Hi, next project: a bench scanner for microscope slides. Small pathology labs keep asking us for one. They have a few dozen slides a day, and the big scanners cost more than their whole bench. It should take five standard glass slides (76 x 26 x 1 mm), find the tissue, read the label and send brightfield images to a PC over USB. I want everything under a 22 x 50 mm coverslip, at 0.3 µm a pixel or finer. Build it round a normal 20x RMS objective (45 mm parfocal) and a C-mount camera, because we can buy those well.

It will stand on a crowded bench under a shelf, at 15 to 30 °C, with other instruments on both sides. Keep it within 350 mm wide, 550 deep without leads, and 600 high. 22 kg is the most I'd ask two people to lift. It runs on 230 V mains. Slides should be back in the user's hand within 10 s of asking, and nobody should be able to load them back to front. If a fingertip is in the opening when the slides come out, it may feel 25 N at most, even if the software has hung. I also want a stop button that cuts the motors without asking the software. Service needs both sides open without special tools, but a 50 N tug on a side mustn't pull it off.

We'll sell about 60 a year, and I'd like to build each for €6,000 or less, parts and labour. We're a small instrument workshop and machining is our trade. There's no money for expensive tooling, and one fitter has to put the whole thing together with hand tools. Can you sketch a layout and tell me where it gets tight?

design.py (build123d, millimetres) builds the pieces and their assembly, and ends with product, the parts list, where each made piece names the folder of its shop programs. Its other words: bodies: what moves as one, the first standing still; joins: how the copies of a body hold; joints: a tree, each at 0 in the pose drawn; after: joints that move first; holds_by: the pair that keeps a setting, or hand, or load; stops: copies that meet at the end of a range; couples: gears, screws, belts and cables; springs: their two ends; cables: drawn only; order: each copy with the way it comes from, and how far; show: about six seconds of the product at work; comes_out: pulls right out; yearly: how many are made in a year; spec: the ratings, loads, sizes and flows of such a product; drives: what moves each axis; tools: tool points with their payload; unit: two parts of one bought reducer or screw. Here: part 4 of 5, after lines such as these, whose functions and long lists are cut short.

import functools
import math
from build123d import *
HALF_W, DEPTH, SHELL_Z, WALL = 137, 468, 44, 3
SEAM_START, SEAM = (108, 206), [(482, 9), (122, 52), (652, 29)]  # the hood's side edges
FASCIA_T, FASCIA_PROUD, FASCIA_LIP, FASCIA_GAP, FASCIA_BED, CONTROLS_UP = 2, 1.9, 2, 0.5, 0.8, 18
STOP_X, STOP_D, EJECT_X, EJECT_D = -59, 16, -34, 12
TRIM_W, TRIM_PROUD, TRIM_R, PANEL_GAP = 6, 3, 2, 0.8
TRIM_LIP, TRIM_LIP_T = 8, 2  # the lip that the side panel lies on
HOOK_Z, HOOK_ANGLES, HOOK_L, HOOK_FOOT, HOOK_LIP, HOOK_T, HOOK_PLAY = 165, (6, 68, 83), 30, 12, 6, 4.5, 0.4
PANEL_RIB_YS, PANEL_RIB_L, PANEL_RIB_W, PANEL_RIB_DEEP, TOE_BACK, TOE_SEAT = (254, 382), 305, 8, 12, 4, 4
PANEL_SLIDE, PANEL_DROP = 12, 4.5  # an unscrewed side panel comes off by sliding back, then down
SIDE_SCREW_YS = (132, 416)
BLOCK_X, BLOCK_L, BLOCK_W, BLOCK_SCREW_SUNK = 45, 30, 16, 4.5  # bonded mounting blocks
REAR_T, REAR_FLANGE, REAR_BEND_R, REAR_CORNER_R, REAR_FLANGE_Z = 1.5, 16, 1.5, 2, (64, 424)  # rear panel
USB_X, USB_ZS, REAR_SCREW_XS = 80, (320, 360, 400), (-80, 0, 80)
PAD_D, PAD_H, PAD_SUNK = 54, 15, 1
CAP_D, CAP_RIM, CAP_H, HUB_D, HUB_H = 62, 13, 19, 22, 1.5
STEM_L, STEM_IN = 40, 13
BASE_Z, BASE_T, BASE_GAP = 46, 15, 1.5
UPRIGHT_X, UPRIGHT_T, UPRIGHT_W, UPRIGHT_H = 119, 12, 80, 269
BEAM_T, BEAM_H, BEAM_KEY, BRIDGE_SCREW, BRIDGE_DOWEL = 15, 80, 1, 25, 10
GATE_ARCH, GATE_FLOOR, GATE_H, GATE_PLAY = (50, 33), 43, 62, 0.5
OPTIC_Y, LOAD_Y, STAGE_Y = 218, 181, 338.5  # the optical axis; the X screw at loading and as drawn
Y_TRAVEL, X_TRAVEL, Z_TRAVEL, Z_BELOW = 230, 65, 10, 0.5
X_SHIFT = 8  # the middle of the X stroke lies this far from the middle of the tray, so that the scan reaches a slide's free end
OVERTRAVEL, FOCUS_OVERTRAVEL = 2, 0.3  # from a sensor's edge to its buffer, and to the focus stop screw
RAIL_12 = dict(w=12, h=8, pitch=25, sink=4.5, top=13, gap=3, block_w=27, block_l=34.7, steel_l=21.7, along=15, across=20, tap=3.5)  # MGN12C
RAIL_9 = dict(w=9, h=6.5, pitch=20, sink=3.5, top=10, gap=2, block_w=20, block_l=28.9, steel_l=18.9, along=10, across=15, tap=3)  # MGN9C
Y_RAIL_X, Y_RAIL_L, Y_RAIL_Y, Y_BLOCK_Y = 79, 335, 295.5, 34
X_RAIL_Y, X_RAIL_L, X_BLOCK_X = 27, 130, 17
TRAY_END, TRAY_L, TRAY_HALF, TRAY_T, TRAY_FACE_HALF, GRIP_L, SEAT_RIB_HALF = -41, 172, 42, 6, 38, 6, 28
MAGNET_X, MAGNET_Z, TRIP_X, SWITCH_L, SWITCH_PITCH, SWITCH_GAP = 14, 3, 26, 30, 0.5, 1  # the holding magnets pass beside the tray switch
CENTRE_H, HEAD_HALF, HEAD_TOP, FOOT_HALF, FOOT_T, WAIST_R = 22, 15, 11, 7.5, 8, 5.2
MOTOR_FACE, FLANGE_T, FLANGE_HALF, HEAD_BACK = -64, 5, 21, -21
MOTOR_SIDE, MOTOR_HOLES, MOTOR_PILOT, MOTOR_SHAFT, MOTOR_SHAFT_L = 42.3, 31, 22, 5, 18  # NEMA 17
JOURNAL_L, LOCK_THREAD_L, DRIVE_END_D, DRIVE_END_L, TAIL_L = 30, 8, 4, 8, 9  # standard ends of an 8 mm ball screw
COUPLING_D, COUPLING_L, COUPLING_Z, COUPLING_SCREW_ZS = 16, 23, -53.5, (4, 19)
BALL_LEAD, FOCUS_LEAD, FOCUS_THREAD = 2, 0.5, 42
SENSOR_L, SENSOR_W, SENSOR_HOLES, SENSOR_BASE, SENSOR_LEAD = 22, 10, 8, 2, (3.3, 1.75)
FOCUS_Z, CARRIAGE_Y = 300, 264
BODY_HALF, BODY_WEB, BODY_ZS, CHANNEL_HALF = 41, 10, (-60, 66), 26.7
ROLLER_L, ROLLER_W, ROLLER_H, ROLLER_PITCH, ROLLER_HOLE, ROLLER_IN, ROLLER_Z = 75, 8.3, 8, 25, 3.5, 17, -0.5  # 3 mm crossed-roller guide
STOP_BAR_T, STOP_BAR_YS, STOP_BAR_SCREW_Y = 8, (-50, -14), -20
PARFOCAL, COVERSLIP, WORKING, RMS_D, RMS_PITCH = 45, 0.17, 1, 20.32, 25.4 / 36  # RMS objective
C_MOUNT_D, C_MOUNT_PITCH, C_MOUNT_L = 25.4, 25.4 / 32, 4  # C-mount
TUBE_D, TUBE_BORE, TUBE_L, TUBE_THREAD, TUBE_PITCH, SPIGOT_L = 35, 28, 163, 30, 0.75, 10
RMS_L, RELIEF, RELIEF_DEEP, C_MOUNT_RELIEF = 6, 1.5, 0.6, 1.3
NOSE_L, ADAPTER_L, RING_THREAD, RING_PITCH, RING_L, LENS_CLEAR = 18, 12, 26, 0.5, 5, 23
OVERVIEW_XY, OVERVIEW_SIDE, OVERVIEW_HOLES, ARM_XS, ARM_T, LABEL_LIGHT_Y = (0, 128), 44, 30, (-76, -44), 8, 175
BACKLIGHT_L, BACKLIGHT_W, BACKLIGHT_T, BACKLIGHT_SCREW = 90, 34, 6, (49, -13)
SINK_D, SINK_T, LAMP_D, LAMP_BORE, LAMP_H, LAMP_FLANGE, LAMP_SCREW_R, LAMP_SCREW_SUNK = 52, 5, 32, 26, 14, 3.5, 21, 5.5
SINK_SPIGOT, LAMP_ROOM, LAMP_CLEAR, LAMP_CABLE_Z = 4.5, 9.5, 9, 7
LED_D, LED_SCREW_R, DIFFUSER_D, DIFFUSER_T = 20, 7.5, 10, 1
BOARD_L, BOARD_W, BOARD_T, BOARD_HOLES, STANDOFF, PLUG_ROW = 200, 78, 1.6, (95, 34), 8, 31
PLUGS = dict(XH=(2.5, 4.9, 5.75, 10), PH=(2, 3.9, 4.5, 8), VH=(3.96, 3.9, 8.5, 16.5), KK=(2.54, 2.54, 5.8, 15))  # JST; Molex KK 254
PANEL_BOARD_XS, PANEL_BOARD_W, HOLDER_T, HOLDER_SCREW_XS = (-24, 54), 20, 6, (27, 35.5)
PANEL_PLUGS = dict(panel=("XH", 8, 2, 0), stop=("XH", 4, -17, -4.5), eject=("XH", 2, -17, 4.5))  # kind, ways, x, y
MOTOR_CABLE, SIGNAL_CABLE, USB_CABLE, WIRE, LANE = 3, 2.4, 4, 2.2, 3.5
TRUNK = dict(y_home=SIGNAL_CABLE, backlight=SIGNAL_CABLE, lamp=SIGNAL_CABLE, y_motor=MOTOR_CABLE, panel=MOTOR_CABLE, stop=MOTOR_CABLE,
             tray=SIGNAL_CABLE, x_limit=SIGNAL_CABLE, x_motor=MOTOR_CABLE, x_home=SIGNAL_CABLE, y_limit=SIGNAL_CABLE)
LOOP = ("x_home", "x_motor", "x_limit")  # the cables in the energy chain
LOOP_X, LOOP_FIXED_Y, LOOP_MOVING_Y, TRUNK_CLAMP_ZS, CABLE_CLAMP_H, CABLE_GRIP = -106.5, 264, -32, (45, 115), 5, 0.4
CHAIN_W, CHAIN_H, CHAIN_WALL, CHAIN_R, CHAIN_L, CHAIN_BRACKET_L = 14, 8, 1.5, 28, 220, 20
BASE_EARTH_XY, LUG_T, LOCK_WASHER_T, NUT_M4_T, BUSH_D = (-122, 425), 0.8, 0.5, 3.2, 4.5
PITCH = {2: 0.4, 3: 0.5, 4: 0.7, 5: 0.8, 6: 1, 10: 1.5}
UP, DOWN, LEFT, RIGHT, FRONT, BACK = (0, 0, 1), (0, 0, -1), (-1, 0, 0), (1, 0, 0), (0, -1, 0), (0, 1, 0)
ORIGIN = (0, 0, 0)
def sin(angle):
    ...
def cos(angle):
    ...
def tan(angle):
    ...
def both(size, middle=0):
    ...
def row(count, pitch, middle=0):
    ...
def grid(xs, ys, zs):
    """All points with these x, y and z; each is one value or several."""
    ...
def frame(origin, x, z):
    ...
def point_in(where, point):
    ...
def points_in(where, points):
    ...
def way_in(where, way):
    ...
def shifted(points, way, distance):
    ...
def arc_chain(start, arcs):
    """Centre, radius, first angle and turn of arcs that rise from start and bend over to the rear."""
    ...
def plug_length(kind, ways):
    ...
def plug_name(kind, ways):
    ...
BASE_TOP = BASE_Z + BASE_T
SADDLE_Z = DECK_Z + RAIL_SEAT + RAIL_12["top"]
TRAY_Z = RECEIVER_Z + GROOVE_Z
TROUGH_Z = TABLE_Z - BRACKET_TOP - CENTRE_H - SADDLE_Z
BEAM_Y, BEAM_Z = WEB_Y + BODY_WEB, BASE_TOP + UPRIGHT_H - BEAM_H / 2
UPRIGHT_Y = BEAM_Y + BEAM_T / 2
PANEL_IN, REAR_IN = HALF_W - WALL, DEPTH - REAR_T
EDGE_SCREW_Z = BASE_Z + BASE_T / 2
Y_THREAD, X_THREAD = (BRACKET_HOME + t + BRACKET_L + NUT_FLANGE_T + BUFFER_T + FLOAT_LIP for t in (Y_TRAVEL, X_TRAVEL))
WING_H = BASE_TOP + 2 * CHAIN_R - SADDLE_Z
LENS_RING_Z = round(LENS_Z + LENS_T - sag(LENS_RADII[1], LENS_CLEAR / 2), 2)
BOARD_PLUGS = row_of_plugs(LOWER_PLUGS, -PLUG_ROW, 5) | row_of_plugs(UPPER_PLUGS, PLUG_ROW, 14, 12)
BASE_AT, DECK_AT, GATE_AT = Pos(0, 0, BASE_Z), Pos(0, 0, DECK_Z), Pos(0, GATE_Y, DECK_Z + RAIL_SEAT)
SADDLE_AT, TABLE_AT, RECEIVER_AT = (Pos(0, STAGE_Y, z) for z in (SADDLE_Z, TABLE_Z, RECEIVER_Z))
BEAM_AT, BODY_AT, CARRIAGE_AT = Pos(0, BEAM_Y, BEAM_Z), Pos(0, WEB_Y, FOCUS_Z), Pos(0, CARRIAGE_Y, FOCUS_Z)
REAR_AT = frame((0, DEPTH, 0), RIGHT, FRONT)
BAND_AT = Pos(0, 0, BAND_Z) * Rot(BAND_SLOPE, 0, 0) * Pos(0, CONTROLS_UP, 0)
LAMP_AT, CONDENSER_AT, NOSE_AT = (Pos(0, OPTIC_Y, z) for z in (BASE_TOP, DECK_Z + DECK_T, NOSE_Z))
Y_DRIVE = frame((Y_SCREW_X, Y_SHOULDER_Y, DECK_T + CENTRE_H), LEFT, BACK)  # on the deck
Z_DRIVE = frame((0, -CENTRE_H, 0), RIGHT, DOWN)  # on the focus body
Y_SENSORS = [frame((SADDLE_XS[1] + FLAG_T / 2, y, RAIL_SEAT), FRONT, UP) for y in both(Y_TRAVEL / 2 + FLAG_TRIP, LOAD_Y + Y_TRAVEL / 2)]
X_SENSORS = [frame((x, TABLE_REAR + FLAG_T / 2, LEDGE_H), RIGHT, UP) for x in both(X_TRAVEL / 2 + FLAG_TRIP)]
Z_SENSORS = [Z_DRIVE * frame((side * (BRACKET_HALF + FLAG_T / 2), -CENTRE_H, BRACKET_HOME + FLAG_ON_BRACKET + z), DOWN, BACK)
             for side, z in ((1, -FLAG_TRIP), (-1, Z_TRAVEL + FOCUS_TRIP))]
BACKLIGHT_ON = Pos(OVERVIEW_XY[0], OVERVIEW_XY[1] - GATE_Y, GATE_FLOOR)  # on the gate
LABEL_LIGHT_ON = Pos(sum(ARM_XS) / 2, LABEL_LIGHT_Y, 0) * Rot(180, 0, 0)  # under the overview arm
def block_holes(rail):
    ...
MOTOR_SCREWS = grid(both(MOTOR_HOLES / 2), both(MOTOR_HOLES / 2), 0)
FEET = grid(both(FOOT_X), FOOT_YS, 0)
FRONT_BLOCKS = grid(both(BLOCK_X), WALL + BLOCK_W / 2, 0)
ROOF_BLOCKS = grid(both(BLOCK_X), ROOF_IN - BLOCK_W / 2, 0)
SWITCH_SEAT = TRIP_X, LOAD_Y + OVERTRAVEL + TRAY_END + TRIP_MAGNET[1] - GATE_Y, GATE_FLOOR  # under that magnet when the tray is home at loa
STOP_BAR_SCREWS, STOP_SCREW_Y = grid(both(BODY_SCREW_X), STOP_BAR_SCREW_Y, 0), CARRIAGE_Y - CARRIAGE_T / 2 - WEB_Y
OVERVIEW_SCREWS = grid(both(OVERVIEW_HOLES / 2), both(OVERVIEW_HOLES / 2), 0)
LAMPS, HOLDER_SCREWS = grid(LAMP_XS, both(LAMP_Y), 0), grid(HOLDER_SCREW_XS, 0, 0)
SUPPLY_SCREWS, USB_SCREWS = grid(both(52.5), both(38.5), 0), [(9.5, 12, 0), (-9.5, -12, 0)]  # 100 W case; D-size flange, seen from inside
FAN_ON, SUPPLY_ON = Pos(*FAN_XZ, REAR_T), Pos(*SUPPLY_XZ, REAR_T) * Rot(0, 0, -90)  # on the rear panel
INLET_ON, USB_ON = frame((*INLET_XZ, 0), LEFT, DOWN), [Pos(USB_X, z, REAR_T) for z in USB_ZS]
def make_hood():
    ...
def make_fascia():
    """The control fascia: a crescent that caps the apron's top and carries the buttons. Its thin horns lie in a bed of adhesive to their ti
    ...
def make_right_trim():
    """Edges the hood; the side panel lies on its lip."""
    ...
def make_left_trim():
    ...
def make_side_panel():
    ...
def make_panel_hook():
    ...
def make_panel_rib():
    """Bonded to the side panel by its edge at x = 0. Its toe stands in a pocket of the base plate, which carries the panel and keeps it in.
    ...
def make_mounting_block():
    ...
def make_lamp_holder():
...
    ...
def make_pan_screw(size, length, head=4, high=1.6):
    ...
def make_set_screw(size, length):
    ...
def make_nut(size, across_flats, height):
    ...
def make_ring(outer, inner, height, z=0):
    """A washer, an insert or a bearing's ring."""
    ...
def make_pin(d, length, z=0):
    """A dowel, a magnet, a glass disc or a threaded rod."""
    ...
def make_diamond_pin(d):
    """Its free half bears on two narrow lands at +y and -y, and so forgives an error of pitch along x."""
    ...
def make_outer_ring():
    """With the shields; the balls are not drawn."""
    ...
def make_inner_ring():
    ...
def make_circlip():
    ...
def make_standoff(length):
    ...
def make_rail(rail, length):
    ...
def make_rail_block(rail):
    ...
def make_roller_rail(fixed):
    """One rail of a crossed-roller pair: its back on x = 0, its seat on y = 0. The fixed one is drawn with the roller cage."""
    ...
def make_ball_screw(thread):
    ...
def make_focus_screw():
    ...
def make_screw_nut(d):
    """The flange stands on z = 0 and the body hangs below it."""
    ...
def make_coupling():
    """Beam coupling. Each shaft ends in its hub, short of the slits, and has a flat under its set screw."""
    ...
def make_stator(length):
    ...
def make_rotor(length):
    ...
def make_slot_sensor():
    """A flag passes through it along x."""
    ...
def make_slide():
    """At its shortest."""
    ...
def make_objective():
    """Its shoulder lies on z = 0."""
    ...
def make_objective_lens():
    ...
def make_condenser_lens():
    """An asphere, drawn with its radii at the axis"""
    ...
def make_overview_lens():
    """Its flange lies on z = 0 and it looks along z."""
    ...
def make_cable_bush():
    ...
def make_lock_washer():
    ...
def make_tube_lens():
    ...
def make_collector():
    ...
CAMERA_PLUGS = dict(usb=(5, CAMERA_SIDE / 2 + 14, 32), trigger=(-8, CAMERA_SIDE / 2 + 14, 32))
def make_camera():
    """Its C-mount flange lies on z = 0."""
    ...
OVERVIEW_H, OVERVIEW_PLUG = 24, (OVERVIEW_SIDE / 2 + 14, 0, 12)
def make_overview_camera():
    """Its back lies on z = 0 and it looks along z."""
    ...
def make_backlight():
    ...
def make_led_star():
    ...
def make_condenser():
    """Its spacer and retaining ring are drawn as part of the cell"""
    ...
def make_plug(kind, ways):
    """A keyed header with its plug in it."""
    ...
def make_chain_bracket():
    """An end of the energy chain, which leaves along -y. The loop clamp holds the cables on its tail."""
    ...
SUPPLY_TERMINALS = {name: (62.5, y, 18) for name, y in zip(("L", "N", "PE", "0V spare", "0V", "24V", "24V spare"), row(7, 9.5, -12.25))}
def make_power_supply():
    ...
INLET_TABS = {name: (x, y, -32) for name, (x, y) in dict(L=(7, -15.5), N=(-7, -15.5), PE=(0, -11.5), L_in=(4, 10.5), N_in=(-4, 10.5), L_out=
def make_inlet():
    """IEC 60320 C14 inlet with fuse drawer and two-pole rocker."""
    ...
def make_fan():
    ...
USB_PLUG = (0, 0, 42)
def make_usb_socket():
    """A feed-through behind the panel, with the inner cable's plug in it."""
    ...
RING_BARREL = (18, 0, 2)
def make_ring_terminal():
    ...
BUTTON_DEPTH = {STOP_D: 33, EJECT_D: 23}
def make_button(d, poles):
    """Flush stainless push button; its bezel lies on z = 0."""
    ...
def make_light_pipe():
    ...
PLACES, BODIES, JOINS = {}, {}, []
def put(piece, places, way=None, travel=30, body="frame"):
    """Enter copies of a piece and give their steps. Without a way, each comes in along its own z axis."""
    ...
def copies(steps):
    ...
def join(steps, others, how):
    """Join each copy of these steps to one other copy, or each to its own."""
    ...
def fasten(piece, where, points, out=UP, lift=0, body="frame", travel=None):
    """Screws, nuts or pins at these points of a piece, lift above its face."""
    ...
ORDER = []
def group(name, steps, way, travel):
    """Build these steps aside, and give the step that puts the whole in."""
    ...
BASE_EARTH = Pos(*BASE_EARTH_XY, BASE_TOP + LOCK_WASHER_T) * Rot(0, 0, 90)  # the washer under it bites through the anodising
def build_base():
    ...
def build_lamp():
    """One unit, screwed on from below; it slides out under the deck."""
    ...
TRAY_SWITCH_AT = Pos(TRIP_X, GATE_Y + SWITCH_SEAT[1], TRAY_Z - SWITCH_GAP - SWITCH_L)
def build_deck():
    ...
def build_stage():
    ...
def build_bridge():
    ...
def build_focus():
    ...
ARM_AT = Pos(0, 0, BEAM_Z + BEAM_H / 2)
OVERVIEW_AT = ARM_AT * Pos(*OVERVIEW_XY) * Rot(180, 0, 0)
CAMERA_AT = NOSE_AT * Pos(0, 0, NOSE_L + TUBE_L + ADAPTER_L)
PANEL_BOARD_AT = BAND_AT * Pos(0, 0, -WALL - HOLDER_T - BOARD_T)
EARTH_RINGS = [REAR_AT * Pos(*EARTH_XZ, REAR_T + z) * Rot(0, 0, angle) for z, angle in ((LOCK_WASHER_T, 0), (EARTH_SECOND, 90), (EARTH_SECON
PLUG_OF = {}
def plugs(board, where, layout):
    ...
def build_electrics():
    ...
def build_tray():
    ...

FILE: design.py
def build_covers():
    blocks = [Pos(x, y, BASE_TOP) for x, y, z in FRONT_BLOCKS] + [REAR_AT * Pos(x, y, REAR_T) for x, y, z in ROOF_BLOCKS]
    inserts = [block * Rot(180, 0, 0) for block in blocks]
    outside, inside, holder = way_in(BAND_AT, UP), way_in(BAND_AT, DOWN), BAND_AT * Pos(0, 0, -WALL - HOLDER_T)
    trim_x = PANEL_IN - TRIM_LIP_T
    hood = put("Hood", Pos())
    bonded = put("Fascia", Pos(), UP, 5) + put("Right trim", Pos(trim_x, 0, 0), RIGHT, 15) + put("Left trim", Pos(-trim_x, 0, 0), LEFT, 15)
    mounts = put("Mounting block", blocks[:2], BACK, 20) + put("Mounting block", blocks[2:], DOWN, 20)
    hood += join(bonded + mounts + put("Lamp holder", holder, inside, 10), "Hood-1", "glue")
    hood += join(put("Insert M4", inserts, travel=10), copies(mounts), "press")  # knurled and melted in
    hood += join(fasten("Light pipe", BAND_AT, LAMPS, UP, FASCIA_T, travel=12), "Lamp holder-1", "glue")
    for name, x in (("Stop button", STOP_X), ("Eject button", EJECT_X)):
        hood += put(name, BAND_AT * Pos(x, 0, FASCIA_T), outside, 38) + fasten(f"{name} nut", BAND_AT, [(x, 0, 0)], DOWN, WALL, travel=32)
    board = put("Panel board", PANEL_BOARD_AT) + plugs("Panel board-1", PANEL_BOARD_AT * Rot(180, 0, 0), {n: (*plug, -y) for n, (*plug, y) in PANEL_PLUGS.items()})
    hood += group("panel board", board, inside, 15) + fasten("Tapping screw 2.2x6.5", PANEL_BOARD_AT, HOLDER_SCREWS, DOWN)
    steps = group("hood", hood, FRONT, DEPTH)
    steps += fasten("Cap screw M4x16", BASE_AT, FRONT_BLOCKS, DOWN, -BLOCK_SCREW_SUNK) + fasten("Button screw M4x6", REAR_AT, ROOF_BLOCKS, DOWN)

    inset = TRIM_W + TRIM_LIP + 1
    seam = [(SEAM_START[0] + inset, HOOK_Z, 0)]  # y, z and lean of the hooks
    seam += [(y - (radius - inset) * cos(a), z + (radius - inset) * sin(a), a)
             for (y, z), radius, first, turn in arc_chain(SEAM_START, SEAM) for a in HOOK_ANGLES if first < a < first + turn]
    for side, name in ((1, "right"), (-1, "left")):
        out = (side, 0, 0)
        panel = put("Side panel", Pos(side * (HALF_W - WALL / 2) - WALL / 2, 0, 0))
        hooks = [frame((side * PANEL_IN, y, z), (0, -side * sin(a), -side * cos(a)), (-side, 0, 0)) for y, z, a in seam]
        ribs = [frame((side * PANEL_IN, y, BASE_TOP - TOE_SEAT), (-side, 0, 0), (0, side, 0)) for y in PANEL_RIB_YS]
        parts = panel + join(put("Panel hook", hooks, travel=10) + put("Panel rib", ribs, (-side, 0, 0), 10), copies(panel), "glue")
        steps += [group(f"{name} panel", parts, out, 30)[0] | {"path": [[0, PANEL_SLIDE, 0], [0, 0, -PANEL_DROP], [side * 30, 0, 0]]}]
        screws = grid(side * HALF_W, SIDE_SCREW_YS, EDGE_SCREW_Z)
        steps += fasten("Washer M6", Pos(), screws, out, travel=5) + fasten("Side screw M6x16", Pos(), screws, out, 1.6)
    return steps


for build in (build_base, build_lamp, build_deck, build_stage, build_bridge, build_focus, build_electrics, build_tray, build_covers):
    ORDER.extend(build())


# ======== Cables

def cable(d, finish, *way):
    """A cable along straight runs with round bends. The way lists its corners; a body's name says what carries those after it.
    A corner's fourth number is the radius of its bend."""
    corners, body = [], "frame"
    for item in way:
        if isinstance(item, str):
            body = item
        else:
            corners.append((body, Vector(item[:3]), item[3] if len(item) > 3 else 3.4 * d))
    runs = [(b[1] - a[1]).normalized() for a, b in zip(corners, corners[1:])]
    through = [(*corners[0][:2], runs[0])]
    for (body, corner, radius), before, after in zip(corners[1:], runs, runs[1:]):
        reach = radius * tan(before.get_angle(after) / 2)
        for point, run in ((corner - before * reach, before), (corner + after * reach, after)):
            if (point - through[-1][1]).dot(run) > 0.5:
                through.append((body, point, run))
    through.append((*corners[-1][:2], runs[-1]))
    return {"d": d, "finish": finish, "through": [[body, [round(v, 2) for v in p], [round(v, 3) for v in run]] for body, p, run in through]}


def twin(d, *way):
    """Two single wires side by side, together d across."""
    aside = lambda side: [tuple(v + side * 0.18 * d for v in corner) for corner in way]
    return [cable(d / 2, "red plastic", *aside(1)), cable(d / 2, "black plastic", *aside(-1))]


def out_of(where, point, way, distance):
    """A cable's end on a piece, and the first corner beyond it."""
    return points_in(where, [point] + shifted([point], way, distance))


SHARED_PLUGS = dict(stop=("panel", -5), panel=("panel", 5))  # for two cables that end in one plug: the plug, and how far from its middle
SHARED_PLUGS |= {f"{axis}_{end}": (f"{axis}_sensors", aside) for axis in "xyz" for end, aside in (("home", -3), ("limit", 3))}


def into_board(name, z, y=370, aside=0):
    """The last corners before a plug of the control board, for a cable that arrives at this height."""
    name, aside = SHARED_PLUGS.get(name, (name, aside))
    x, plug_y, plug_z = point_in(PLUG_OF["Control board-1", name], (aside, 0, 0))
    return [(x, y, z), (x, y, plug_z), (x, plug_y, plug_z)]


def sensor_end(where, distance):
    return out_of(where, (-SENSOR_L / 2, *SENSOR_LEAD), LEFT, distance)


def harness():
    grey, black = "grey plastic", "black plastic"
    trunk_x, floor = UPRIGHT_X - MOTOR_CABLE / 2, BASE_TOP + MOTOR_CABLE / 2
    clamped = lambda name, face, way=1: face + way * TRUNK[name] / 2
    lane = dict(zip(TRUNK, row(len(TRUNK), LANE, UPRIGHT_Y)))
    height = {name: floor + LANE * max(0, 6 - k) for k, name in enumerate(TRUNK)}  # where each comes to the trunk's foot
    cables = []

    def up_the_trunk(name, *way, wires=False):
        z = BEAM_Z - BEAM_H / 2 - 16 - LANE * sorted(TRUNK, key=lambda name: -into_board(name, 0)[0][0]).index(name)
        x = clamped(name, UPRIGHT_X, -1)
        way = *way, (x, lane[name], height[name]), (x, lane[name], z), *into_board(name, z)
        cables.extend(twin(TRUNK[name], *way) if wires else [cable(TRUNK[name], black if "motor" in name else grey, *way)])

    home, turn = sensor_end(DECK_AT * Y_SENSORS[0], 12)
    up_the_trunk("y_home", home, turn, (trunk_x, turn[1] + 22, turn[2]), (trunk_x, 245, turn[2]), (trunk_x, 275, height["y_home"]))
    limit, turn = sensor_end(DECK_AT * Y_SENSORS[1], 12)
    up_the_trunk("y_limit", limit, turn, (trunk_x, *turn[1:]), (trunk_x, turn[1], floor))
    for name, (x, y, z) in (("backlight", point_in(GATE_AT * BACKLIGHT_ON, ORIGIN)), ("tray", point_in(TRAY_SWITCH_AT, ORIGIN))):
        up_the_trunk(name, (x, y, z), (x, y, height[name]), (trunk_x, y, height[name]), wires=name == "backlight")
    lamp_z = BASE_TOP + SINK_T + LAMP_CABLE_Z
    up_the_trunk("lamp", point_in(LAMP_AT, (4, 0, SINK_T + SINK_SPIGOT + 2.3)), (LED_D / 2, OPTIC_Y, lamp_z), (40, OPTIC_Y, lamp_z), (70, OPTIC_Y, height["lamp"]), (trunk_x, OPTIC_Y, height["lamp"]), wires=True)
    motor, turn = out_of(DECK_AT * Y_DRIVE, (-MOTOR_SIDE / 2, 0, MOTOR_FACE - 36), LEFT, 16)
    up_the_trunk("y_motor", motor, turn, (*turn[:2], height["y_motor"]), (trunk_x, 120, height["y_motor"]))
    for name, y in (("panel", 125), ("stop", 130)):  # four cores each: lamps and eject button; the stop button's two poles
        plug, turn = out_of(PLUG_OF["Panel board-1", "panel"], (SHARED_PLUGS[name][1], 0, 0), UP, 11)
        up_the_trunk(name, plug, turn, (*turn[:2], height[name]), (trunk_x, y, height[name]))

    # The energy chain rolls from the saddle's wing down to the base plate; it is drawn as one smooth strand
    loop_x, upper, lower = dict(zip(LOOP, row(len(LOOP), LANE, LOOP_X))), SADDLE_Z + WING_H, BASE_TOP
    moving_end, fixed_end = STAGE_Y + LOOP_MOVING_Y - CHAIN_BRACKET_L, LOOP_FIXED_Y - CHAIN_BRACKET_L
    fold = (moving_end + fixed_end - CHAIN_L + math.pi * CHAIN_R) / 2 - CHAIN_R

    def in_the_chain(x, rise):
        return "saddle", (x, moving_end, upper + rise), "frame", (x, fold, upper + rise, CHAIN_R), (x, fold, lower + rise, CHAIN_R), (x, fixed_end, lower + rise)

    def through_the_loop(name, *way):
        x, rise = loop_x[name], clamped(name, CHAIN_WALL)
        up_the_trunk(name, "saddle", *way, (x, way[-1][1], upper + rise), *in_the_chain(x, rise), (x, LOOP_FIXED_Y + 8, lower + rise),
                     (x, LOOP_FIXED_Y + 24, floor), (x, lane[name], floor))

    cables.append(cable(CHAIN_H, black, *in_the_chain(LOOP_X, CHAIN_H / 2)))
    through_the_loop("x_motor", *out_of(SADDLE_AT, (loop_x["x_motor"], MOTOR_SIDE / 2, TROUGH_Z + CENTRE_H), BACK, 14))
    home, turn = sensor_end(SADDLE_AT * X_SENSORS[0], 5)
    through_the_loop("x_home", home, (loop_x["x_home"], *home[1:]))
    limit, turn = sensor_end(SADDLE_AT * X_SENSORS[1], 8)
    y = limit[1] + LANE
    through_the_loop("x_limit", limit, turn, (0, y, limit[2]), (loop_x["x_limit"], y, limit[2]))

    # Focus unit and cameras
    for name, sensor in zip(("z_home", "z_limit"), Z_SENSORS):
        end, z = sensor_end(BODY_AT * sensor, 0)[0], FOCUS_Z + BODY_ZS[0] - 11
        cables.append(cable(SIGNAL_CABLE, grey, end, (*end[:2], z), *into_board(name, z, 380)))
    end = point_in(BODY_AT * Z_DRIVE, (0, -MOTOR_SIDE / 2, MOTOR_FACE - 30))
    cables.append(cable(MOTOR_CABLE, black, end, *into_board("z_motor", end[2])))
    end, turn = out_of(ARM_AT * LABEL_LIGHT_ON, (-4, 0, 2.3), LEFT, 22)
    z = BEAM_Z + BEAM_H / 2 + 20
    cables += twin(SIGNAL_CABLE, end, turn, (*turn[:2], z), (turn[0], BEAM_Y, z), *into_board("label", z))
    end, turn = out_of(CAMERA_AT, CAMERA_PLUGS["trigger"], BACK, 12)
    cables.append(cable(SIGNAL_CABLE, grey, "focus", end, turn, "frame", (turn[0], 300, 475), *into_board("trigger", 440)))
    board_usb, overview_usb, camera_usb = (out_of(REAR_AT * on, USB_PLUG, UP, 25)[::-1] for on in USB_ON)
    end, turn = out_of(CAMERA_AT, CAMERA_PLUGS["usb"], BACK, 16)
    cables.append(cable(USB_CABLE, black, "focus", end, turn, "frame", (30, 320, 475), (USB_X, camera_usb[0][1], 445), *camera_usb))
    end, turn = out_of(OVERVIEW_AT, OVERVIEW_PLUG, RIGHT, USB_X - OVERVIEW_XY[0] - OVERVIEW_PLUG[0])
    cables.append(cable(USB_CABLE, black, end, turn, (*turn[:2], USB_ZS[1]), overview_usb[1]))
    cables.append(cable(MOTOR_CABLE, black, *out_of(PLUG_OF["Control board-1", "usb"], ORIGIN, UP, 20), *board_usb))

    # Supply, fan and earth
    terminal = lambda name, distance: out_of(REAR_AT * SUPPLY_ON, SUPPLY_TERMINALS[name], RIGHT, distance)
    tab = lambda name, distance: out_of(REAR_AT * INLET_ON, INLET_TABS[name], DOWN, distance)
    for name, colour, aside in (("24V", "red plastic", -PLUGS["VH"][0] / 2), ("0V", black, PLUGS["VH"][0] / 2)):
        end, turn = terminal(name, 10)
        cables.append(cable(WIRE, colour, end, turn, *into_board("supply", turn[2], 385, aside)))
    end = point_in(REAR_AT * FAN_ON, (-18, -27, 15))
    cables += twin(SIGNAL_CABLE, end, *into_board("fan", end[2], 400))
    for name, colour, drop in (("L", "brown plastic", 24), ("N", "blue plastic", 19)):
        cables.append(cable(WIRE, colour, *tab(name, 10), *tab(f"{name}_in", 10)[::-1]))
        (end, turn), (screw, under) = tab(f"{name}_out", 10), terminal(name, drop)
        cables.append(cable(WIRE, colour, end, turn, (*turn[:2], under[2]), under, screw))
    ring = lambda k, distance: out_of(EARTH_RINGS[k], RING_BARREL, RIGHT, distance)
    (end, turn), (pin, before) = ring(0, 10), tab("PE", 20)
    cables.append(cable(WIRE, "green plastic", end, turn, (turn[0], before[1], turn[2]), before, pin))
    (end, turn), (screw, under) = ring(1, 38), terminal("PE", 12)
    cables.append(cable(WIRE, "green plastic", end, turn, (under[0], under[1], turn[2]), screw))
    (end, turn), (lug, before) = ring(2, 8), out_of(BASE_EARTH, RING_BARREL, RIGHT, 12)
    cables.append(cable(WIRE, "green plastic", end, turn, (*before[:2], turn[2] - 15), before, lug))

    # A twin lead for each pole of the buttons
    for name, x, d, poles, reach in (("stop", STOP_X, STOP_D, 2, 44), ("eject", EJECT_X, EJECT_D, 1, 34)):
        for aside in row(poles, 5):
            plug, z = point_in(BAND_AT.inverse() * PLUG_OF["Panel board-1", name], (aside, 0, 0)), -reach - aside
            cables += twin(MOTOR_CABLE, *points_in(BAND_AT, [(x, aside, FASCIA_T - BUTTON_DEPTH[d]), (x, aside, z), (*plug[:2], z), plug]))
    return cables


# ======== Parts list

def thread(male, d, pitch, start, way, length):
    return {"male": male, "d": d, "pitch": round(pitch, 3), "from": list(start), "to": list(shifted([start], way, length)[0])}


def tapped_holes(size, points, way, length):
    return [thread(False, size, PITCH[size], p, way, length) for p in points]


def made(name, material, finish, **more):
    return {name: {"folder": name.lower().replace(" ", "_"), "material": material, "finish": finish} | more}


def bought(name, what, finish=None, material=None, grams=None, **more):
    facts = {"bought": what, "finish": finish, "material": material, "grams": grams}
    return {name: {key: value for key, value in facts.items() if value} | more}


PLUG_SIZES = sorted({plug[:2] for plug in (*BOARD_PLUGS.values(), *PANEL_PLUGS.values())})

def parts_list():
    aluminium, white, blue, black, steel = "aluminium 6061-T6", "#f1efe6 paint", "#2f93d8 paint", "black paint", "stainless steel"
    parts = [made(name, "ABS", white) for name in ("Hood", "Side panel")] + [made(name, "ABS", blue) for name in ("Right trim", "Left trim")]
    parts += [made(name, "ABS", "white plastic") for name in ("Panel hook", "Panel rib", "Mounting block")]
    parts += [made("Fascia", "PA12", blue)]
    parts += [made(name, "PA12", "white plastic") for name in ("Lamp holder", "Loop clamp", "Trunk clamp")]
    parts += [made(name, aluminium, "aluminium") for name in ("Stage support", "Upright", "Beam", "Overview arm", "Lamp sink")]
    parts += [made(name, aluminium, "black anodised aluminium") for name in (
        "Deck", "Saddle", "Table", "Receiver", "Pusher", "Tray", "Drive housing", "Nut bracket", "Floating housing", "Focus body", "Focus carriage",
        "Tube clamp", "Lamp housing", "Field stop", "Centring ring")]
    for name, threads in {
        "Nose": [thread(False, RMS_D, RMS_PITCH, ORIGIN, UP, RMS_L), thread(True, TUBE_THREAD, TUBE_PITCH, (0, 0, NOSE_L + RELIEF), UP, SPIGOT_L - RELIEF),
                 thread(False, RING_THREAD, RING_PITCH, (0, 0, NOSE_L), DOWN, NOSE_L - LENS_RING_Z)],
        "Gate": [thread(False, 4, SWITCH_PITCH, SWITCH_SEAT, DOWN, GATE_FLOOR - GATE_ARCH[1])],
        "Stop bar": tapped_holes(4, [(0, STOP_SCREW_Y, 0)], DOWN, STOP_BAR_T),
        "Lens ring": [thread(True, RING_THREAD, RING_PITCH, ORIGIN, UP, RING_L)],
        "Tube": [thread(False, TUBE_THREAD, TUBE_PITCH, ORIGIN, UP, SPIGOT_L)],
        "Camera adapter": [thread(True, C_MOUNT_D, C_MOUNT_PITCH, (0, 0, ADAPTER_L + C_MOUNT_RELIEF), UP, C_MOUNT_L - C_MOUNT_RELIEF)]}.items():
        parts.append(made(name, aluminium, "black anodised aluminium", threads=threads))
    parts += [made("Base plate", aluminium, "aluminium", threads=tapped_holes(10, FEET, UP, BASE_T)),
              made("Foot cap", "stainless steel 303", "chrome", threads=tapped_holes(10, [(0, 0, CAP_H)], DOWN, CAP_H - PAD_SUNK)),
              made("Rear panel", "galvanised steel DX51D", "zinc steel"), made("Collar", "stainless steel 303", steel),
              made("Foot pad", "rubber", "#2b3a4e rubber"), made("Buffer", "rubber", "black rubber"),
              made("Bearing cap", "stainless steel 304", steel), made("Flag", "stainless steel 304", steel),
              made("Slide spring", "stainless spring steel 301", steel, flexible=True),
              made("Focus spring", "stainless steel 304", steel), made("Pusher spring", "stainless steel 304", steel),
              made("Control board", "FR4", "green"), made("Panel board", "FR4", "green")]

    standards = {"Cap screw": "ISO4762", "Stop screw": "ISO4762", "Button screw": "ISO7380", "Pan screw": "ISO7045", "Set screw": "ISO4026",
                 "Pusher stop screw": "ISO7045", "Tapping screw": "TAPPING", "Dowel": "ISO2338", "Nut": "ISO4032"}
    for name in PLACES:
        kind, _, size = name.rpartition(" ")
        if kind in standards and size[-1].isdigit():
            parts.append(bought(name, f"{standards[kind]} {size}"))
        elif kind == "Diamond pin":
            parts.append(bought(name, f"diamond locating pin {size}, hardened, shank m6, lands g6", "steel", "steel", {"3x10": 0.5, "4x12": 1.1}[size]))
    for kind, ways in PLUG_SIZES:
        maker, amps = dict(XH=("JST", 3), PH=("JST", 2), VH=("JST", 10), KK=("Molex", 4))[kind]
        parts.append(bought(plug_name(kind, ways), f"{maker} {kind} {ways}-way keyed header with crimp plug, {amps} A", "white plastic", "PA6", round(plug_length(kind, ways) / 10, 1)))
    parts += [bought("Side screw M6x16", "ISO4762 M6x16", steel), bought("Washer M6", "ISO7089 M6", steel), bought("Washer M3", "ISO7089 M3"), bought("Lock nut M4", f"ISO4035 M4x{SWITCH_PITCH}")]
    parts += [bought("Lock nut M6", "ISO4035 M6x0.75"), bought("Lock nut M10", "ISO4035 M10"), bought("Foot stem", f"ROD M10x{STEM_L}"),
              bought("Earth stud", "STUD M4x16"), bought("Insert M4", "INSERT M4x6"), bought("Magnet", "MAGNET 4x2"),
              bought("Circlip", "external circlip DIN 471 6 x 0.7", "blackened steel", "spring steel", 0.1, flexible=True)]
    ends = [thread(True, 3, 0.5, ORIGIN, DOWN, 6), thread(False, 3, 0.5, (0, 0, STANDOFF), DOWN, 6)]
    parts.append(bought("Standoff", f"hexagon standoff M3 x {STANDOFF}, male-female", "brass", "brass", 1.5, threads=ends))
    for size, what in ((706, "angular contact ball bearing 706, 6 x 17 x 6, matched"), (606, "deep groove ball bearing 606 ZZ, 6 x 17 x 6")):
        parts += [bought(f"Bearing {size} {ring}", what, "steel", "bearing steel", grams) for ring, grams in (("outer", 4), ("inner", 2))]
    lock_thread = [thread(True, 6, 0.75, (0, 0, -JOURNAL_L), UP, LOCK_THREAD_L)]
    for axis, rail, length, screw_l in (("Y", RAIL_12, Y_RAIL_L, Y_THREAD), ("X", RAIL_9, X_RAIL_L, X_THREAD)):
        screw, heavy = f"ball screw 8 x {BALL_LEAD} with preloaded flanged nut, {screw_l:g} thread", rail is RAIL_12
        parts += [bought(f"{axis} rail", f"profile rail MGN{rail['w']}, {length} long", "steel", "steel", round(length * (0.65 if heavy else 0.38))),
                  bought(f"{axis} block", f"rail block MGN{rail['w']}C, preload Z1, class P, with wipers", "steel", "steel", 34 if heavy else 16, threads=tapped_holes(3, block_holes(rail), DOWN, rail["tap"])),
                  bought(f"{axis} ball screw", screw, "steel", "steel", round(0.36 * screw_l + 9), threads=lock_thread), bought(f"{axis} ball nut", screw, "steel", "steel", 20)]
    screw, rollers = f"ground lead screw 6 x {FOCUS_LEAD} with bronze flanged nut", f"crossed-roller guide, 3 mm rollers, {ROLLER_L} long"
    parts += [bought("Z lead screw", screw, "steel", "steel", 17, threads=lock_thread), bought("Z lead nut", screw, "bronze", "bronze", 26),
              bought("Fixed roller rail", rollers, "steel", "steel", 38),
              bought("Moving roller rail", rollers, "steel", "steel", 35, threads=tapped_holes(4, grid(ROLLER_HOLE, 0, row(3, ROLLER_PITCH)), BACK, ROLLER_H)),
              bought("Coupling", "beam coupling 16 x 23, bores 5 and 4", "aluminium", "aluminium", 10, threads=tapped_holes(3, grid(0, COUPLING_D / 2, COUPLING_SCREW_ZS), FRONT, 5.5))]
    for axis, what, grams in (("Y", "40 long, 1.8 deg, 0.42 N m, 1.2 A", 280), ("X", "34 long, 1.8 deg, 0.26 N m, 0.8 A", 220), ("Z", "34 long, 0.9 deg, 0.22 N m, 0.6 A", 220)):
        what = f"stepper motor NEMA 17, {what}, shaft {MOTOR_SHAFT} x {MOTOR_SHAFT_L} with flat"
        parts += [bought(f"{axis} motor stator", what, black, "steel", 0.75 * grams, threads=tapped_holes(3, MOTOR_SCREWS, DOWN, 4.5)),
                  bought(f"{axis} motor rotor", what, "steel", "steel", 0.25 * grams)]
    # The objective gives 20x with the 200 mm tube lens: 0.24 um a pixel
    objective, condenser = "plan objective 20x with sprung nose, infinity, RMS thread, 45 parfocal", "long-distance aspheric condenser lens cell 40 x 31, NA 0.3"
    overview = "USB camera 5 MP, 1/1.8 inch, with 8 mm S-mount lens, 5 V 1.5 W"
    parts += [
        bought("Slot sensor", "slotted optical sensor 5 V, NPN, with chain-rated robot cable", "black plastic", "PC", 2),
        bought("Tray switch", f"Hall proximity sensor M4 x {SWITCH_PITCH} x {SWITCH_L}, 5 V, NPN, with cable", steel, steel, 2, threads=[thread(True, 4, SWITCH_PITCH, ORIGIN, UP, SWITCH_L)]),
        bought("Slide", "microscope slide 75 x 26 x 1", "clear", "glass", 5, prop=True),
        bought("Objective", objective, "chrome", "brass", 107, threads=[thread(True, RMS_D, RMS_PITCH, ORIGIN, UP, 4.5)]), bought("Objective lens", objective, "clear", "glass", 1),
        bought("Tube lens", "achromat 25, f 200", "clear", "glass", 7), bought("Collector lens", "plano-convex lens 12, f 15", "clear", "glass", 1),
        bought("Diffuser", f"opal glass disc {DIFFUSER_D} x {DIFFUSER_T}", "clear", "glass", 0.2),  # milky
        bought("Condenser", condenser, black, "aluminium", 55), bought("Condenser lens", condenser, "clear", "glass", 10),
        bought("Camera", "USB 3 camera 5 MP, 1 inch, 4.8 um pixels, C-mount, 5 V 3 W", black, "aluminium", 80, threads=[thread(False, C_MOUNT_D, C_MOUNT_PITCH, ORIGIN, UP, 6)]),
        bought("Overview camera", overview, black, "aluminium", 75, threads=tapped_holes(3, OVERVIEW_SCREWS, UP, 6) + [thread(False, 12, 0.5, (0, 0, OVERVIEW_H), DOWN, 8)]),
        bought("Overview lens", overview, black, "aluminium", 35, threads=[thread(True, 12, 0.5, ORIGIN, DOWN, 6)]),
        bought("Chain bracket", f"end bracket of an energy chain 5 x 10 inside, R{CHAIN_R}, {CHAIN_L} long", "black plastic", "PA6", 1),
        bought("Cable bush", "rubber grommet for a 4.5 mm hole", "black rubber", "rubber", 0.1),
        bought("Lock washer M4", "serrated lock washer M4, DIN 6798 A", "zinc steel", "spring steel", 0.1),
        bought("LED", "white power LED on 20 mm star, 3 V 1 W", "white paint", "aluminium", 2),
        bought("Backlight", f"LED backlight {BACKLIGHT_L} x {BACKLIGHT_W}, 3 V 0.9 W", "white plastic", "acrylic", 28),
        bought("Power supply", "enclosed power supply 230 V to 24 V 4.5 A 108 W, covered terminals", "aluminium", "aluminium", 340, threads=tapped_holes(3, SUPPLY_SCREWS, UP, 3.5)),
        bought("Mains inlet", "IEC C14 inlet with 2 A slow fuse and two-pole switch, 250 V", "black plastic", "PA6", 30),
        bought("Fan", "fan 60 x 15, 24 V 1.5 W", "black plastic", "PBT", 40),
        bought("USB socket", "USB 3 panel feed-through, type B, D flange", "black plastic", "PA6", 22),
        bought("Ring terminal", "crimp ring terminal M4, earth", "tin", "copper", 0.7),
        bought("Light pipe", "panel light pipe 2.8 x 9.5, smoked", "#20323c plastic", "PC", 0.1)]
    for name, d, what, grams in (("Stop button", STOP_D, "latching, two poles, 24 V 3 A", 14), ("Eject button", EJECT_D, "momentary, 24 V 2 A", 7)):
        parts += [bought(name, f"panel push button {d} mm, flush, {what}", "chrome", steel, grams, threads=[thread(True, d, 1, ORIGIN, DOWN, 14)]),
                  bought(f"{name} nut", f"panel nut M{d} x 1", steel, "brass", round(d / 10, 1), threads=[thread(False, d, 1, ORIGIN, UP, d / 8 + 0.5)])]
    return {name: facts for part in parts for name, facts in part.items()}


def screw_axis(axis, at, fixed):
    return {"name": f"{axis} screw", "type": "hinge", "on": fixed, "moves": f"{axis} screw", "at": list(point_in(at, ORIGIN)), "axis": list(way_in(at, UP))}


Y_RANGE, X_RANGE, Z_RANGE = [LOAD_Y - STAGE_Y, LOAD_Y + Y_TRAVEL - STAGE_Y], list(both(X_TRAVEL / 2, X_SHIFT)), [-Z_BELOW, Z_TRAVEL - Z_BELOW]
Y_LOADING, Z_RAISED = Y_RANGE[0] + OVERTRAVEL, Z_TRAVEL - OVERTRAVEL - Z_BELOW  # at the home sensors
SPECIMEN = [0, OPTIC_Y, TRAY_Z + TRAY_T]


if __name__ == "__main__":
    shape = {
        "Base plate": make_base_plate(),
        "Ring terminal": make_ring_terminal(),
        "Foot cap": make_foot_cap(),
        "Foot pad": make_foot_pad(),
        "Foot stem": make_pin(10, STEM_L, -STEM_L),
        "Lamp sink": make_lamp_sink(),
        "LED": make_led_star(),
        "Lamp housing": make_lamp_housing(),
        "Cable bush": make_cable_bush(),
        "Field stop": make_field_stop(),
        "Diffuser": make_pin(DIFFUSER_D, DIFFUSER_T),
        "Collector lens": make_collector(),
        "Deck": make_deck(),
        "Y ball screw": make_ball_screw(Y_THREAD),
        "Y ball nut": make_screw_nut(8),
        "Nut bracket": make_nut_bracket(),
        "Collar": make_collar(),
        "Drive housing": make_drive_housing(),
        "Bearing 706 outer": make_outer_ring(),
        "Bearing 706 inner": make_inner_ring(),
        "Bearing cap": make_bearing_cap(),
        "Buffer": make_buffer(),
        "Coupling": make_coupling(),
        "Y motor stator": make_stator(40),
        "Y motor rotor": make_rotor(40),
        "Floating housing": make_floating_housing(),
        "Bearing 606 outer": make_outer_ring(),
        "Bearing 606 inner": make_inner_ring(),
        "Circlip": make_circlip(),
        "Stage support": make_stage_support(),
        "Y rail": make_rail(RAIL_12, Y_RAIL_L),
        "Y block": make_rail_block(RAIL_12),
        "Slot sensor": make_slot_sensor(),
        "Chain bracket": make_chain_bracket(),
        "Loop clamp": make_loop_clamp(),
        "Centring ring": make_centring_ring(),
        "Condenser": make_condenser(),
        "Condenser lens": make_condenser_lens(),
        "Gate": make_gate(),
        "Backlight": make_backlight(),
        "Saddle": make_saddle(),
        "X ball screw": make_ball_screw(X_THREAD),
        "X ball nut": make_screw_nut(8),
        "X motor stator": make_stator(34),
        "X motor rotor": make_rotor(34),
        "Flag": make_flag(),
        "X rail": make_rail(RAIL_9, X_RAIL_L),
        "X block": make_rail_block(RAIL_9),
        "Table": make_table(),
        "Receiver": make_receiver(),
        "Pusher": make_pusher(),
        "Pusher spring": make_pusher_spring(),
        "Magnet": make_pin(4, 2),
        "Tray switch": make_pin(4, SWITCH_L),
        "Trunk clamp": make_trunk_clamp(),
        "Upright": make_upright(),
        "Beam": make_beam(),
        "Focus carriage": make_focus_carriage(),
        "Tube clamp": make_tube_clamp(),
        "Focus spring": make_focus_spring(),
        "Focus body": make_focus_body(),
        "Z lead screw": make_focus_screw(),
        "Z lead nut": make_screw_nut(6),
        "Z motor stator": make_stator(34),
        "Z motor rotor": make_rotor(34),
        "Fixed roller rail": make_roller_rail(fixed=True),
        "Moving roller rail": make_roller_rail(fixed=False),
        "Stop bar": make_stop_bar(),
        "Nose": make_nose(),
        "Tube lens": make_tube_lens(),
        "Lens ring": make_lens_ring(),
        "Tube": make_tube(),
        "Camera adapter": make_camera_adapter(),
        "Camera": make_camera(),
        "Objective": make_objective(),
        "Objective lens": make_objective_lens(),
        "Overview arm": make_overview_arm(),
        "Overview camera": make_overview_camera(),
        "Overview lens": make_overview_lens(),
        "Standoff": make_standoff(STANDOFF),
        "Control board": make_control_board(),
        "Plug 8-way": make_plug("XH", 8),
        "Plug 2-way": make_plug("XH", 2),
        "Plug 3-way": make_plug("XH", 3),
        "Plug 4-way": make_plug("XH", 4),
        "PH plug 2-way": make_plug("PH", 2),
        "PH plug 5-way": make_plug("PH", 5),
        "PH plug 6-way": make_plug("PH", 6),
        "PH plug 7-way": make_plug("PH", 7),
        "PH plug 8-way": make_plug("PH", 8),
        "VH plug 2-way": make_plug("VH", 2),
        "KK plug 3-way": make_plug("KK", 3),
        "Rear panel": make_rear_panel(),
        "Power supply": make_power_supply(),
        "Fan": make_fan(),
        "Mains inlet": make_inlet(),
        "USB socket": make_usb_socket(),
        "Earth stud": make_pin(4, 16),
        "Tray": make_tray(),
        "Slide spring": make_slide_spring(),
        "Slide": make_slide(),
        "Hood": make_hood(),
        "Fascia": make_fascia(),
        "Right trim": make_right_trim(),
        "Left trim": make_left_trim(),
        "Mounting block": make_mounting_block(),
        "Lamp holder": make_lamp_holder(),
        "Light pipe": make_light_pipe(),
        "Stop button": make_button(STOP_D, poles=2),
        "Stop button nut": make_nut(STOP_D, 18, 2.5),
        "Eject button": make_button(EJECT_D, poles=1),
        "Eject button nut": make_nut(EJECT_D, 14, 2),
        "Panel board": make_panel_board(),
        "Side panel": make_side_panel(),
        "Panel hook": make_panel_hook(),
        "Panel rib": make_panel_rib(),
        "Button screw M3x5": make_button_screw(3, 5),
        "Button screw M3x6": make_button_screw(3, 6),
        "Button screw M3x8": make_button_screw(3, 8),
        "Button screw M3x10": make_button_screw(3, 10),
        "Button screw M3x16": make_button_screw(3, 16),
        "Button screw M4x6": make_button_screw(4, 6),
        "Button screw M4x10": make_button_screw(4, 10),
        "Button screw M4x20": make_button_screw(4, 20),
        "Cap screw M3x8": make_cap_screw(3, 8),
        "Cap screw M3x10": make_cap_screw(3, 10),
        "Cap screw M3x12": make_cap_screw(3, 12),
        "Cap screw M3x14": make_cap_screw(3, 14),
        "Cap screw M3x25": make_cap_screw(3, 25),
        "Cap screw M4x8": make_cap_screw(4, 8),
        "Cap screw M4x12": make_cap_screw(4, 12),
        "Cap screw M4x16": make_cap_screw(4, 16),
        "Cap screw M5x25": make_cap_screw(5, 25),
        "Cap screw M5x40": make_cap_screw(5, 40),
        "Cap screw M6x20": make_cap_screw(6, 20),
        "Cap screw M6x30": make_cap_screw(6, 30),
        "Dowel 3x10": make_pin(3, 10),
        "Dowel 4x12": make_pin(4, 12),
        "Diamond pin 3x10": make_diamond_pin(3),
        "Diamond pin 4x12": make_diamond_pin(4),
        "Insert M4": make_ring(5, 4, 6, -6),
        "Lock nut M4": make_nut(4, 7, 2),
        "Lock nut M6": make_nut(6, 10, 3),
        "Lock nut M10": make_nut(10, 16, 5),
        "Lock washer M4": make_lock_washer(),
        "Nut M3": make_nut(3, 5.5, 2.4),
        "Nut M4": make_nut(4, 7, NUT_M4_T),
        "Pan screw M2x3": make_pan_screw(2, 3),
        "Pan screw M2x4": make_pan_screw(2, 4),
        "Pan screw M2x6": make_pan_screw(2, 6),
        "Pan screw M2x8": make_pan_screw(2, 8),
        "Pan screw M2x10": make_pan_screw(2, 10),
        "Pusher stop screw M2x4": make_pan_screw(2, 4),
        "Set screw M3x6": make_set_screw(3, 6),
        "Set screw M3x8": make_set_screw(3, 8),
        "Side screw M6x16": make_cap_screw(6, 16),
        "Stop screw M4x20": make_cap_screw(4, 20),
        "Tapping screw 2.2x6.5": make_pan_screw(2.2, 6.5, 4.2, 1.8),
        "Washer M3": make_ring(7, 3.2, 0.5),
        "Washer M6": make_ring(12, 6.4, 1.6),
    }
    assembly = Compound(children=[
        *[at * shape["Base plate"] for at in PLACES["Base plate"]],  # Base plate
        *[at * shape["Ring terminal"] for at in PLACES["Ring terminal"]],  # Ring terminal
        *[at * shape["Foot cap"] for at in PLACES["Foot cap"]],  # Foot cap
        *[at * shape["Foot pad"] for at in PLACES["Foot pad"]],  # Foot pad
        *[at * shape["Foot stem"] for at in PLACES["Foot stem"]],  # Foot stem
        *[at * shape["Lamp sink"] for at in PLACES["Lamp sink"]],  # Lamp sink
        *[at * shape["LED"] for at in PLACES["LED"]],  # LED
        *[at * shape["Lamp housing"] for at in PLACES["Lamp housing"]],  # Lamp housing
        *[at * shape["Cable bush"] for at in PLACES["Cable bush"]],  # Cable bush
        *[at * shape["Field stop"] for at in PLACES["Field stop"]],  # Field stop
        *[at * shape["Diffuser"] for at in PLACES["Diffuser"]],  # Diffuser
        *[at * shape["Collector lens"] for at in PLACES["Collector lens"]],  # Collector lens
        *[at * shape["Deck"] for at in PLACES["Deck"]],  # Deck
        *[at * shape["Y ball screw"] for at in PLACES["Y ball screw"]],  # Y ball screw
        *[at * shape["Y ball nut"] for at in PLACES["Y ball nut"]],  # Y ball nut
        *[at * shape["Nut bracket"] for at in PLACES["Nut bracket"]],  # Nut bracket
        *[at * shape["Collar"] for at in PLACES["Collar"]],  # Collar
        *[at * shape["Drive housing"] for at in PLACES["Drive housing"]],  # Drive housing
        *[at * shape["Bearing 706 outer"] for at in PLACES["Bearing 706 outer"]],  # Bearing 706 outer
        *[at * shape["Bearing 706 inner"] for at in PLACES["Bearing 706 inner"]],  # Bearing 706 inner
        *[at * shape["Bearing cap"] for at in PLACES["Bearing cap"]],  # Bearing cap
        *[at * shape["Buffer"] for at in PLACES["Buffer"]],  # Buffer
        *[at * shape["Coupling"] for at in PLACES["Coupling"]],  # Coupling
        *[at * shape["Y motor stator"] for at in PLACES["Y motor stator"]],  # Y motor stator
        *[at * shape["Y motor rotor"] for at in PLACES["Y motor rotor"]],  # Y motor rotor
        *[at * shape["Floating housing"] for at in PLACES["Floating housing"]],  # Floating housing
        *[at * shape["Bearing 606 outer"] for at in PLACES["Bearing 606 outer"]],  # Bearing 606 outer
        *[at * shape["Bearing 606 inner"] for at in PLACES["Bearing 606 inner"]],  # Bearing 606 inner
        *[at * shape["Circlip"] for at in PLACES["Circlip"]],  # Circlip
        *[at * shape["Stage support"] for at in PLACES["Stage support"]],  # Stage support
        *[at * shape["Y rail"] for at in PLACES["Y rail"]],  # Y rail
        *[at * shape["Y block"] for at in PLACES["Y block"]],  # Y block
        *[at * shape["Slot sensor"] for at in PLACES["Slot sensor"]],  # Slot sensor
        *[at * shape["Chain bracket"] for at in PLACES["Chain bracket"]],  # Chain bracket
        *[at * shape["Loop clamp"] for at in PLACES["Loop clamp"]],  # Loop clamp
        *[at * shape["Centring ring"] for at in PLACES["Centring ring"]],  # Centring ring
        *[at * shape["Condenser"] for at in PLACES["Condenser"]],  # Condenser
        *[at * shape["Condenser lens"] for at in PLACES["Condenser lens"]],  # Condenser lens
        *[at * shape["Gate"] for at in PLACES["Gate"]],  # Gate
        *[at * shape["Backlight"] for at in PLACES["Backlight"]],  # Backlight
        *[at * shape["Saddle"] for at in PLACES["Saddle"]],  # Saddle
        *[at * shape["X ball screw"] for at in PLACES["X ball screw"]],  # X ball screw
        *[at * shape["X ball nut"] for at in PLACES["X ball nut"]],  # X ball nut
        *[at * shape["X motor stator"] for at in PLACES["X motor stator"]],  # X motor stator
        *[at * shape["X motor rotor"] for at in PLACES["X motor rotor"]],  # X motor rotor
        *[at * shape["Flag"] for at in PLACES["Flag"]],  # Flag
        *[at * shape["X rail"] for at in PLACES["X rail"]],  # X rail
        *[at * shape["X block"] for at in PLACES["X block"]],  # X block
        *[at * shape["Table"] for at in PLACES["Table"]],  # Table
        *[at * shape["Receiver"] for at in PLACES["Receiver"]],  # Receiver
        *[at * shape["Pusher"] for at in PLACES["Pusher"]],  # Pusher
        *[at * shape["Pusher spring"] for at in PLACES["Pusher spring"]],  # Pusher spring
        *[at * shape["Magnet"] for at in PLACES["Magnet"]],  # Magnet
        *[at * shape["Tray switch"] for at in PLACES["Tray switch"]],  # Tray switch
        *[at * shape["Trunk clamp"] for at in PLACES["Trunk clamp"]],  # Trunk clamp
        *[at * shape["Upright"] for at in PLACES["Upright"]],  # Upright
        *[at * shape["Beam"] for at in PLACES["Beam"]],  # Beam
        *[at * shape["Focus carriage"] for at in PLACES["Focus carriage"]],  # Focus carriage
        *[at * shape["Tube clamp"] for at in PLACES["Tube clamp"]],  # Tube clamp
        *[at * shape["Focus spring"] for at in PLACES["Focus spring"]],  # Focus spring
        *[at * shape["Focus body"] for at in PLACES["Focus body"]],  # Focus body
        *[at * shape["Z lead screw"] for at in PLACES["Z lead screw"]],  # Z lead screw
        *[at * shape["Z lead nut"] for at in PLACES["Z lead nut"]],  # Z lead nut
        *[at * shape["Z motor stator"] for at in PLACES["Z motor stator"]],  # Z motor stator
        *[at * shape["Z motor rotor"] for at in PLACES["Z motor rotor"]],  # Z motor rotor
        *[at * shape["Fixed roller rail"] for at in PLACES["Fixed roller rail"]],  # Fixed roller rail
        *[at * shape["Moving roller rail"] for at in PLACES["Moving roller rail"]],  # Moving roller rail
        *[at * shape["Stop bar"] for at in PLACES["Stop bar"]],  # Stop bar
        *[at * shape["Nose"] for at in PLACES["Nose"]],  # Nose
        *[at * shape["Tube lens"] for at in PLACES["Tube lens"]],  # Tube lens
        *[at * shape["Lens ring"] for at in PLACES["Lens ring"]],  # Lens ring
        *[at * shape["Tube"] for at in PLACES["Tube"]],  # Tube
        *[at * shape["Camera adapter"] for at in PLACES["Camera adapter"]],  # Camera adapter
        *[at * shape["Camera"] for at in PLACES["Camera"]],  # Camera
        *[at * shape["Objective"] for at in PLACES["Objective"]],  # Objective
        *[at * shape["Objective lens"] for at in PLACES["Objective lens"]],  # Objective lens
        *[at * shape["Overview arm"] for at in PLACES["Overview arm"]],  # Overview arm
        *[at * shape["Overview camera"] for at in PLACES["Overview camera"]],  # Overview camera
        *[at * shape["Overview lens"] for at in PLACES["Overview lens"]],  # Overview lens
        *[at * shape["Standoff"] for at in PLACES["Standoff"]],  # Standoff
        *[at * shape["Control board"] for at in PLACES["Control board"]],  # Control board
        *[at * shape["Plug 8-way"] for at in PLACES["Plug 8-way"]],  # Plug 8-way
        *[at * shape["Plug 2-way"] for at in PLACES["Plug 2-way"]],  # Plug 2-way
        *[at * shape["Plug 3-way"] for at in PLACES["Plug 3-way"]],  # Plug 3-way
        *[at * shape["Plug 4-way"] for at in PLACES["Plug 4-way"]],  # Plug 4-way
        *[at * shape["PH plug 2-way"] for at in PLACES["PH plug 2-way"]],  # PH plug 2-way
        *[at * shape["PH plug 5-way"] for at in PLACES["PH plug 5-way"]],  # PH plug 5-way
        *[at * shape["PH plug 6-way"] for at in PLACES["PH plug 6-way"]],  # PH plug 6-way
        *[at * shape["PH plug 7-way"] for at in PLACES["PH plug 7-way"]],  # PH plug 7-way
        *[at * shape["PH plug 8-way"] for at in PLACES["PH plug 8-way"]],  # PH plug 8-way
        *[at * shape["VH plug 2-way"] for at in PLACES["VH plug 2-way"]],  # VH plug 2-way
        *[at * shape["KK plug 3-way"] for at in PLACES["KK plug 3-way"]],  # KK plug 3-way
        *[at * shape["Rear panel"] for at in PLACES["Rear panel"]],  # Rear panel
        *[at * shape["Power supply"] for at in PLACES["Power supply"]],  # Power supply
        *[at * shape["Fan"] for at in PLACES["Fan"]],  # Fan
        *[at * shape["Mains inlet"] for at in PLACES["Mains inlet"]],  # Mains inlet
        *[at * shape["USB socket"] for at in PLACES["USB socket"]],  # USB socket
        *[at * shape["Earth stud"] for at in PLACES["Earth stud"]],  # Earth stud
        *[at * shape["Tray"] for at in PLACES["Tray"]],  # Tray
        *[at * shape["Slide spring"] for at in PLACES["Slide spring"]],  # Slide spring
        *[at * shape["Slide"] for at in PLACES["Slide"]],  # Slide
        *[at * shape["Hood"] for at in PLACES["Hood"]],  # Hood
        *[at * shape["Fascia"] for at in PLACES["Fascia"]],  # Fascia
        *[at * shape["Right trim"] for at in PLACES["Right trim"]],  # Right trim
        *[at * shape["Left trim"] for at in PLACES["Left trim"]],  # Left trim
        *[at * shape["Mounting block"] for at in PLACES["Mounting block"]],  # Mounting block
        *[at * shape["Lamp holder"] for at in PLACES["Lamp holder"]],  # Lamp holder
        *[at * shape["Light pipe"] for at in PLACES["Light pipe"]],  # Light pipe
        *[at * shape["Stop button"] for at in PLACES["Stop button"]],  # Stop button
        *[at * shape["Stop button nut"] for at in PLACES["Stop button nut"]],  # Stop button nut
        *[at * shape["Eject button"] for at in PLACES["Eject button"]],  # Eject button
        *[at * shape["Eject button nut"] for at in PLACES["Eject button nut"]],  # Eject button nut
        *[at * shape["Panel board"] for at in PLACES["Panel board"]],  # Panel board
        *[at * shape["Side panel"] for at in PLACES["Side panel"]],  # Side panel
        *[at * shape["Panel hook"] for at in PLACES["Panel hook"]],  # Panel hook
        *[at * shape["Panel rib"] for at in PLACES["Panel rib"]],  # Panel rib
        *[at * shape["Button screw M3x5"] for at in PLACES["Button screw M3x5"]],  # Button screw M3x5
        *[at * shape["Button screw M3x6"] for at in PLACES["Button screw M3x6"]],  # Button screw M3x6
        *[at * shape["Button screw M3x8"] for at in PLACES["Button screw M3x8"]],  # Button screw M3x8
        *[at * shape["Button screw M3x10"] for at in PLACES["Button screw M3x10"]],  # Button screw M3x10
        *[at * shape["Button screw M3x16"] for at in PLACES["Button screw M3x16"]],  # Button screw M3x16
        *[at * shape["Button screw M4x6"] for at in PLACES["Button screw M4x6"]],  # Button screw M4x6
        *[at * shape["Button screw M4x10"] for at in PLACES["Button screw M4x10"]],  # Button screw M4x10
        *[at * shape["Button screw M4x20"] for at in PLACES["Button screw M4x20"]],  # Button screw M4x20
        *[at * shape["Cap screw M3x8"] for at in PLACES["Cap screw M3x8"]],  # Cap screw M3x8
        *[at * shape["Cap screw M3x10"] for at in PLACES["Cap screw M3x10"]],  # Cap screw M3x10
        *[at * shape["Cap screw M3x12"] for at in PLACES["Cap screw M3x12"]],  # Cap screw M3x12
        *[at * shape["Cap screw M3x14"] for at in PLACES["Cap screw M3x14"]],  # Cap screw M3x14
        *[at * shape["Cap screw M3x25"] for at in PLACES["Cap screw M3x25"]],  # Cap screw M3x25
        *[at * shape["Cap screw M4x8"] for at in PLACES["Cap screw M4x8"]],  # Cap screw M4x8
        *[at * shape["Cap screw M4x12"] for at in PLACES["Cap screw M4x12"]],  # Cap screw M4x12
        *[at * shape["Cap screw M4x16"] for at in PLACES["Cap screw M4x16"]],  # Cap screw M4x16
        *[at * shape["Cap screw M5x25"] for at in PLACES["Cap screw M5x25"]],  # Cap screw M5x25
        *[at * shape["Cap screw M5x40"] for at in PLACES["Cap screw M5x40"]],  # Cap screw M5x40
        *[at * shape["Cap screw M6x20"] for at in PLACES["Cap screw M6x20"]],  # Cap screw M6x20
        *[at * shape["Cap screw M6x30"] for at in PLACES["Cap screw M6x30"]],  # Cap screw M6x30
        *[at * shape["Dowel 3x10"] for at in PLACES["Dowel 3x10"]],  # Dowel 3x10
        *[at * shape["Dowel 4x12"] for at in PLACES["Dowel 4x12"]],  # Dowel 4x12
        *[at * shape["Diamond pin 3x10"] for at in PLACES["Diamond pin 3x10"]],  # Diamond pin 3x10
        *[at * shape["Diamond pin 4x12"] for at in PLACES["Diamond pin 4x12"]],  # Diamond pin 4x12
        *[at * shape["Insert M4"] for at in PLACES["Insert M4"]],  # Insert M4
        *[at * shape["Lock nut M4"] for at in PLACES["Lock nut M4"]],  # Lock nut M4
        *[at * shape["Lock nut M6"] for at in PLACES["Lock nut M6"]],  # Lock nut M6
        *[at * shape["Lock nut M10"] for at in PLACES["Lock nut M10"]],  # Lock nut M10
        *[at * shape["Lock washer M4"] for at in PLACES["Lock washer M4"]],  # Lock washer M4
        *[at * shape["Nut M3"] for at in PLACES["Nut M3"]],  # Nut M3
        *[at * shape["Nut M4"] for at in PLACES["Nut M4"]],  # Nut M4
        *[at * shape["Pan screw M2x3"] for at in PLACES["Pan screw M2x3"]],  # Pan screw M2x3
        *[at * shape["Pan screw M2x4"] for at in PLACES["Pan screw M2x4"]],  # Pan screw M2x4
        *[at * shape["Pan screw M2x6"] for at in PLACES["Pan screw M2x6"]],  # Pan screw M2x6
        *[at * shape["Pan screw M2x8"] for at in PLACES["Pan screw M2x8"]],  # Pan screw M2x8
        *[at * shape["Pan screw M2x10"] for at in PLACES["Pan screw M2x10"]],  # Pan screw M2x10
        *[at * shape["Pusher stop screw M2x4"] for at in PLACES["Pusher stop screw M2x4"]],  # Pusher stop screw M2x4
        *[at * shape["Set screw M3x6"] for at in PLACES["Set screw M3x6"]],  # Set screw M3x6
        *[at * shape["Set screw M3x8"] for at in PLACES["Set screw M3x8"]],  # Set screw M3x8
